We build single-use tubing sets for bioprocess labs, and customers keep asking to hook a syringe, filter or stopcock onto quarter-inch soft tube. I'd like our own female Luer lock to hose barb connector for that: straight through, no valve, draining either way. The tube goes on once and stays on; the Luer end is opened and closed with gloved fingers. Plan on 1,000,000 a year. They sit side by side at manifolds, so keep it within 28 mm long and 12 mm across.

The Luer side follows ISO 80369-7. The socket is 4.270 to 4.315 mm at the mouth, narrows 0.06 mm per mm, and is 7.5 to 10.5 mm deep. Outside is a two-start right-hand thread, 5 mm lead, 7.73 to 7.83 mm across, root 6.73 mm at most. Behind the thread, nothing may exceed 6.73 mm until 5.5 mm from the face. Male tips run from 3.925 to 3.990 mm and stand at least 2.1 mm proud of their threaded skirt. The joint must take a 35 N pull, 0.1 N m of tightening and the 3 bar leak test.

The tube is soft PVC, 6.35 mm bore and 9.5 mm outside. It should go on by hand with 70 N or less, survive a 50 N tug and hold 0.8 bar with nothing added. Some lines use braided tube of the same bore at up to 2.5 bar; those can take an extra step at assembly. Sets are sterilised with ethylene oxide or gamma, wiped with 70% ethanol or dilute bleach, and see -20 to 60 °C.

---

**Two joints, one passage**

The Luer end is fixed almost completely by the standard. The hose end is mine to shape, and so is everything between. The loads are small: at most 70 N along the axis, 0.1 N m of twist and 3 bar inside. The hard parts are two seals that can't have a seam across them, and a tube that must go on by hand yet stay on.

I first consider a swivelling Luer hub, so that the tube never twists. It needs a running seal in the liquid path and a second piece. One rigid piece has neither, and the user can hold it still while turning the male. So it is one piece, with a finger collar between the two ends.

Wings are the usual alternative to a collar. At the 12 mm width limit they need 100 N mm / 12 mm = 8.3 N at each finger. A Ø10.9 collar, gripped in scallops 0.3 mm deep, needs 100 / 10.3 = 9.7 N. Wings would be surer in wet gloves, since scallops this shallow rely partly on friction, but they don't give the tube a stop all the way round. The tube's end, stretched over a Ø8.35 shank, swells to about Ø10.9, level with the collar's rim. I make the collar 2.5 mm thick, with ten scallops and rounded edges.

**Material**

The socket stays in hoop tension for as long as a male is fitted, and the outside is wiped with alcohol and bleach. Polycarbonate is stronger, but steady tension plus those wipes is how it crazes. Medical polypropylene tolerates both fluids. It needs a grade stabilised for gamma, since plain polypropylene embrittles.

**Letting the taper be the only stop**

The mouth is Ø4.30 with a 6% taper. The smallest male in the largest mouth touches at (4.315 - 3.925) / 0.06 = 6.5 mm, and I estimate another 0.45 mm of wedging at full torque. That is about 7 mm, so a socket 8.4 mm deep leaves 1.4 mm below the male's tip. The male's skirt then reaches 7.0 - 2.1 = 4.9 mm past the mouth. The collar starts at 6.4 mm, which leaves 1.5 mm. Nothing bottoms before the cones seal.

That wedging swells the socket by up to 0.45 x 0.06 = 0.027 mm, or 0.65%. At a modulus of about 1,300 MPa this is 8 to 9 MPa of hoop stress, against a yield near 30 MPa. The thinnest wall is at the top of the neck: Ø5.8 outside, Ø4.23 inside, 0.79 mm thick. At three times the 3 bar test it carries about 3 MPa.

**Lugs that let the mould open**

A full thread would climb across the mould's split on both sides and hook one of the blocks. I use two lugs instead, each about half a turn long and 1.2 mm high, cut off by the mouth face. Each lug's underside is level over one half and climbs with the thread over the other. The two halves meet near the split, so both blocks can leave sideways. The lug's middle sits 8° off the split, and there the cavity plate steps down to form the short piece of upper flank that would still hook.

The climbing half carries the pull. It is about 4 mm of arc with a mean height of 1.0 mm, or 4 mm² at the hub. Shared between two lugs, 35 N gives 17.5 / 4 = 4.4 MPa of shear. If one lug took it all, that would be 9 MPa, still below the roughly 17 MPa where polypropylene yields in shear at room temperature.

The lugs measure Ø7.78 and their hub Ø6.7. The hub also thickens the wall at the mouth to 1.2 mm.

**One crest, and why it is large**

For the soft tube I want the crest to press with at least three times the 0.8 bar working pressure, so 2.4 bar. A crest at 1.2 times the bore, Ø7.62, stretches the middle of the tube's wall by 14%. With 4 MPa PVC that gives 4 x 0.136 x 1.39 / 3.81 = 0.20 MPa, or 2.0 bar: not enough. At Ø8.5, 1.34 times the bore, the same sum is 4 x 0.234 x 1.28 / 4.25 = 0.28 MPa, or 2.8 bar. I choose Ø8.5. I rate the bare barb at 1 bar, where the crest still presses 2.8 times as hard as the line. The price is a harder push.

To ease that push, the nose starts at Ø6.6 with a 0.75 mm rounded tip that finds the bore. A concave ramp then steepens from about 3° to 24° at the crest. Behind the crest the shoulder is nearly square and drops to a Ø6.8 waist, so a pull draws the tube into the edge.

A second barb would add grip, but its crest would have to be formed in the split blocks, with a seam across the seal. One crest can be formed in an unsplit insert that draws off along the axis, because the diameter grows all the way from tip to crest. The mould parts at the crest, where a 0.1 mm land avoids a knife edge.

The shank behind it is 10 mm long and flares to Ø8.35, which grips the tube's end again and steadies it. It also leaves room for a 2.5 mm cable tie, which is the extra step for braided lines. A strap pulled to 35 N presses on the tube's outside with 35 / (2.5 x 4.9) = 2.9 MPa. Some of that is lost in the wall, but the line pressure is only 0.25 MPa.

**Moulding a million**

At this volume it is injection moulded; sixteen cavities would need 62,500 shots a year. A single core pin from the Luer end would have to keep narrowing, to about Ø3.5 at the barb's tip, and would leave 2.4 mm of wall under the crest. Two opposed pins let the barb bore run from Ø4.8 at the tip to Ø4.5, with 1.9 mm of wall at the crest. They meet at the bottom of the socket, below the sealing length. A 1 mm cone joins the two bores, so there is no ledge to hold liquid. The narrowest point is Ø3.8.

Split blocks form the shank, collar, neck and lugs. Their cross faces need draft: 1° on the collar and under the hub and lugs, 3° on the barb's shoulder. The split runs through two opposite lands of the collar, and the scallops are shallow enough to draw sideways. The gate goes on a land too: the collar is the thickest section, and the scar stays off both seals. The blocks lift the part by the collar's underside, so nothing pushes on a sealing face.

The mouth has a window of only 0.045 mm. Shrinkage of about 1.6% takes 0.07 mm off the socket, so the pin must be ground to measured shrinkage, and parts gauged after they settle.

**Into the tubing set**

The connector has no bought parts and no assembly of its own. Cut the tube square, slide on the tie if the line is braided, push the tube up to the collar and close the tie behind the crest. Then fit the cap or male device, leak-test, bag and sterilise.

**Check against the brief**

- Size: met, at 25.2 mm long and 10.9 mm across.
- Luer sizes: met as drawn; moulded parts are to be gauged, since the mouth is only 0.015 mm under its upper limit. The hub has only 0.03 mm in hand on its root limit, so flash on the split there is a reject. Behind the lugs the neck is Ø5.8, and its foot only begins to widen 6.0 mm from the face.
- 35 N pull: the shear sum allows it at room temperature; to be tested with the joint fully tightened, since the sum leaves out the clamping force, and at 60 °C, where polypropylene is much weaker.
- 0.1 N m and the 3 bar leak test: the wall is strong enough; the seal is to be tested, also after the socket has relaxed. So is the collar's grip in wet gloves.
- 0.8 bar on plain tube: 2.8 bar of crest pressure when new; to be tested on aged tube, since PVC relaxes.
- 70 N push: estimated at 56 N at the collar; to be tested.
- 50 N tug: estimated at about 90 N to break away; to be tested. If the male is held, the lugs carry the tug too, at 25 / 4 = 6 MPa of shear.
- 2.5 bar on braided tube: only with the tie; to be tested. So is pushing that tube on, since the braid resists being stretched over the crest.
- Draining either way: met for the connector's own passage when held upright. With the mates fitted, a thin ring of liquid can stay around the nose's rounded tip or on the end of the male.
- Wipes: met by the material. Sterilising and -20 °C: to be tested together, because polypropylene turns brittle in the cold and gamma makes it worse. Both seals are to be tested at 60 °C too.
- Volume: met by the process.

The weak spot is the neck in bending. At its foot the section modulus is 15 mm³, so 0.6 of yield allows 0.6 x 30 x 15 = 270 N mm. That is 45 N sideways at the mouth, but only 4.5 N on a syringe 60 mm out. The instructions must say not to use a syringe as a lever.

design.py (build123d, millimetres) builds the pieces and their assembly, and ends with product, the parts list, where each made piece names the folder of its shop programs. Its other words: bodies: what moves as one, the first standing still; order: each copy with the way it comes from, and how far; tube: a soft hose that may be pinched shut; yearly: how many are made in a year; spec: the ratings, loads, sizes and flows of such a product.

FILE: design.py
"""Female Luer lock to 1/4 inch hose barb connector: one moulding in natural polypropylene."""

from math import radians, tan

from build123d import *


# Heights above the barb's tip
length = 25.2
nose_z = 2.6
crest_z = 6.2
collar_z = 16.3

face_draft = 1  # on both faces of the collar and under the hub and lugs

# Barb for soft tube of 6.35 mm (1/4 inch) bore
tip_d = 6.6
tip_r = 0.75
nose_d = 6.85
crest_d = 8.5
crest_land = 0.1  # in place of a knife edge at the mould's parting
shoulder_angle = 3  # draft
waist_d = 6.8
shank_mid_d = 7.25
shank_top_d = 8.35
root_r = 0.4  # at the foot of the shank and of the neck

# Grip collar
collar_d = 10.9
collar_h = 2.5
collar_r = 0.6
scallops = 10
scallop_r = 4.5
scallop_depth = 0.3

# Female Luer lock, ISO 80369-7 and ISO 594: two-start right-hand thread
neck_d = 5.8
neck_r = 0.1  # under the hub
hub_d = 6.7
lug_d = 7.78
lug_h = 1.2
lug_top_r = 0.2
lug_foot_r = 0.1
starts = 2
lead = 5
lug_crest = 1.05
loaded_flank = 30
free_flank = 35
run_out_angle = 22
run_out_r = 1.5
lug_phase = 8  # from the mould's split to the middle of a lug; the parting steps down over the free flank there

# Female Luer 6% socket, ISO 80369-7 and ISO 594
mouth_d = 4.3
taper = 0.06  # on the diameter
socket_depth = 8.4
entry_r = 0.25

# Passage through the barb
bore_d = 4.8
bore_draft = 0.5
bore_r = 0.1
transition_h = 1

# Use, with a nominal male Luer
rated_bar = 3  # the Luer's leak test; the hose end holds it with a pressure tube and a tie behind the crest
male_tip_d = 3.96
thread_setback = 3.2  # from the male's tip to its first thread
slip_wedge = 0.3  # travel past first touch under 27 N
lock_wedge = 0.45  # travel past first touch under 100 N mm

# Use, with a soft tube
bare_bar = 1  # with no tie: a third of the pressure that lifts the tube off the crest
bite = 40  # N that the barb's shoulder adds to friction when the tube is pulled
bite_length = 2  # of tube behind the crest that the bite needs
tie_pull = 35  # N in the strap of a 2.5 mm cable tie
tie_slack = 10  # strap drawn through the tie's head before it bears
tie_squeeze = 4  # and from there until it is tight

lug_z = length - lug_h
throat_z = length - socket_depth
throat_d = mouth_d - taper * socket_depth
touch_depth = (mouth_d - male_tip_d) / taper
seat_depth = touch_depth + slip_wedge
touch_turn = (touch_depth - thread_setback) / lead * 360
lock_turn = touch_turn + lock_wedge / lead * 360


def slope(angle):
    return tan(radians(angle))


def underside(r):
    """The point at this radius on the drafted face under the hub and lugs."""
    return r, lug_z + (r - neck_d / 2) * slope(face_draft)


def corners(sketch, *points):
    """The sketch's corners nearest to these points."""
    return [sketch.vertices().sort_by_distance(point)[0] for point in points]


def make_passage():
    """The room inside: Luer socket, transition cone and barb bore."""
    bore_z = throat_z - transition_h
    with BuildPart() as passage:
        with BuildSketch(Plane.XZ):
            Polygon((0, 0), (bore_d / 2, 0), (bore_d / 2 - bore_z * slope(bore_draft), bore_z),
                    (throat_d / 2, throat_z), (mouth_d / 2, length), (0, length), align=None)
        revolve(axis=Axis.Z)
    return passage.part


def make_lug():
    """One start of the lock thread, centred on -X; its root lies buried in the hub."""
    major = lug_d / 2
    start = (0, 0, lug_z - lead / 2)
    radii = (neck_d / 2 + 2 * neck_r, major + lug_top_r)
    with BuildPart() as lug:
        # Blank whose ends run out into the hub, with a drafted underside and rounded edges
        with BuildSketch(Plane.XY.offset(lug_z - lug_h)):
            with BuildLine(mode=Mode.PRIVATE):
                middle = CenterArc((0, 0), major - run_out_r, 90 + run_out_angle, 180 - 2 * run_out_angle)
            SlotArc(middle, 2 * run_out_r)
        extrude(amount=2 * lug_h)
        with BuildSketch(Plane.XZ):
            Polygon(underside(0), underside(lug_d), (lug_d, length + lug_h), (0, length + lug_h), align=None)
        revolve(axis=Axis.Z, mode=Mode.INTERSECT)
        fillet(lug.faces().sort_by(Axis.Z)[-1].edges(), lug_top_r)
        fillet(lug.faces().sort_by(Axis.Z)[0].edges(), lug_foot_r)
        # Thread ridge
        with BuildSketch(Plane.XZ.shift_origin(start)):
            Polygon(*[(r, (r - major) * slope(loaded_flank)) for r in radii],
                    *[(r, lug_crest - (r - major) * slope(free_flank)) for r in radii[::-1]], align=None)
        sweep(path=Helix(lead, lead, major, center=start), is_frenet=True, mode=Mode.INTERSECT)
    return lug.part


def make_connector():
    collar_top = collar_z + collar_h
    shoulder_z = crest_z + (crest_d - waist_d) / 2 * slope(shoulder_angle)
    tip, nose = (tip_d / 2, 0), (nose_d / 2, nose_z)
    ramp_top, crest = (crest_d / 2, crest_z - crest_land), (crest_d / 2, crest_z)
    waist, shank_top = (waist_d / 2, shoulder_z), (shank_top_d / 2, collar_z)
    rim_low = (collar_d / 2, collar_z + (collar_d - shank_top_d) / 2 * slope(face_draft))
    rim_high = (collar_d / 2, collar_top - (collar_d - neck_d) / 2 * slope(face_draft))
    neck_foot, neck_top = (neck_d / 2, collar_top), (neck_d / 2, lug_z)
    hub_foot, hub_top = underside(hub_d / 2), (hub_d / 2, length)
    lug = make_lug()
    with BuildPart() as connector:
        # Nose, barb, shank, collar, neck and hub
        with BuildSketch(Plane.XZ) as outline:
            with BuildLine():
                pilot = Line(tip, nose)
                TangentArc(nose, ramp_top, tangent=pilot % 1)
                Polyline(ramp_top, crest, waist)
                ThreePointArc(waist, (shank_mid_d / 2, (shoulder_z + collar_z) / 2), shank_top)
                Polyline(shank_top, rim_low, rim_high, neck_foot, neck_top, hub_foot, hub_top, (0, length), (0, 0), tip)
            make_face()
            fillet(corners(outline, tip), tip_r)
            fillet(corners(outline, waist, neck_foot), root_r)
            fillet(corners(outline, rim_low, rim_high), collar_r)
            fillet(corners(outline, neck_top), neck_r)
            fillet(corners(outline, hub_top), lug_top_r)
        revolve(axis=Axis.Z)
        # Finger scallops; the mould's split runs through two opposite lands
        with BuildSketch(Plane.XY.offset(collar_z)):
            with PolarLocations(collar_d / 2 - scallop_depth + scallop_r, scallops, start_angle=90):
                Circle(scallop_r)
        extrude(amount=collar_h, mode=Mode.SUBTRACT)
        # Lock lugs
        with PolarLocations(0, starts, start_angle=lug_phase):
            add(lug)
        # Passage, rounded at both mouths
        add(make_passage(), mode=Mode.SUBTRACT)
        ends = connector.faces().filter_by(Plane.XY).sort_by(Axis.Z)
        fillet(ends[-1].inner_wires()[0].edges(), entry_r)
        fillet(ends[0].inner_wires()[0].edges(), bore_r)
    return connector.part


if __name__ == "__main__":
    assembly = Compound(children=[
        Location((0, 0, 0), (0, 0, 180 - lug_phase)) * make_connector(),  # Connector-1
    ])

mid_shank_z = (crest_z + collar_z) / 2
grip_at = [0, -collar_d / 2 + scallop_depth, collar_z + collar_h / 2]
product = {
    "name": "Female Luer lock to 1/4 inch hose barb connector",
    "yearly": 1000000,
    "pieces": {"Connector": {"folder": "connector", "material": "PP medical", "finish": "translucent white plastic"}},
    "bodies": {"connector": ["Connector-1"]},
    "order": [{"put": ["Connector-1"]}],
    "spec": {
        "size": [collar_d, collar_d, length],
        "grams": 0.62,
        "mates": [["Connector-1", "luer female lock"]],
        "wetted": ["Connector-1"],
        "meets": ["water", "ethanol", "bleach"],
        "range_c": [-23, 66],
        "bar": rated_bar,
        "hose_end": [{"tube": "braided PVC, 6.35 bore", "held_by": "cable tie behind the crest", "bar": rated_bar},
                     {"tube": "soft PVC, 6.35 x 9.5", "held_by": "bare barb", "bar": bare_bar}],
        # The two lugs share the 35 N pull; it is put on one
        "loads": [{"in": "Connector-1", "bar": rated_bar},
                  {"on": "Connector-1", "newtons": 35, "way": [0, 0, 1], "at": [lug_d / 2, 0, length - lug_h / 2]}],
        "flows": [{"of": "water", "bar": rated_bar, "in": [0, 0, length - 1], "out": [0, 0, 1], "bore": 3.7}],
        # Worked for friction of 0.2 on the Luer and 0.6 on a 6.35 x 9.5 tube of 4 MPa, in N or, for the lock, N mm
        "acts": [
            {"act": "hose on barb", "mate": "soft PVC tube, 6.35 bore", "from": 0, "to": collar_z,
             "grip": "Connector-1", "at": grip_at, "by": ["hoop stretch and friction of the tube on barb and shank"],
             "curve": [[0, 0], [nose_z, 3], [crest_z, 20], [mid_shank_z, 30], [collar_z, 56]], "source": "worked"},
            {"act": "tie behind the crest", "mate": "cable tie, 2.5 wide", "from": 0, "to": tie_slack + tie_squeeze,
             "grip": "Connector-1", "at": grip_at, "by": ["the tie's pawl", "squeeze of the tube's wall on the shank"],
             "curve": [[0, 0], [tie_slack, 3], [tie_slack + tie_squeeze, tie_pull]], "source": "worked"},
            {"act": "luer lock", "mate": "luer male lock", "from": 0, "to": lock_turn,
             "grip": "Connector-1", "at": grip_at, "by": ["lugs in the male's thread", "wedging of the 6% taper"],
             "curve": [[0, 0], [touch_turn, 2], [lock_turn, 100]], "source": "ISO 80369-7 assembly torque; worked"},
            {"act": "luer lock undo", "mate": "luer male lock", "from": lock_turn, "to": 0,
             "grip": "Connector-1", "at": grip_at, "by": ["friction of the wedged taper and the lugs' flanks"],
             "curve": [[lock_turn, 70], [touch_turn, 2], [0, 0]], "source": "worked"},
            {"act": "luer slip", "mate": "luer male", "from": 0, "to": seat_depth,
             "grip": "Connector-1", "at": grip_at, "by": ["wedging of the 6% taper"],
             "curve": [[0, 0], [touch_depth, 0.5], [seat_depth, 27]], "source": "ISO 80369-7 assembly force; worked"},
            {"act": "luer slip off", "mate": "luer male", "from": seat_depth, "to": 0,
             "grip": "Connector-1", "at": grip_at, "by": ["friction of the wedged taper"],
             "curve": [[seat_depth, 20], [touch_depth, 0.5], [0, 0]], "source": "worked"},
            # Any tie is cut off first; the bite lasts until the tube's end nears the crest
            {"act": "hose off barb", "mate": "soft PVC tube, 6.35 bore", "from": collar_z, "to": 0,
             "grip": "Connector-1", "at": grip_at, "by": ["bite of the barb's shoulder in the tube", "friction on the shank"],
             "curve": [[collar_z, 54 + bite], [mid_shank_z, 33 + bite], [crest_z + bite_length, 23 + bite],
                       [crest_z, 15], [nose_z, 2], [0, 0]], "source": "worked"},
        ],
    },
}
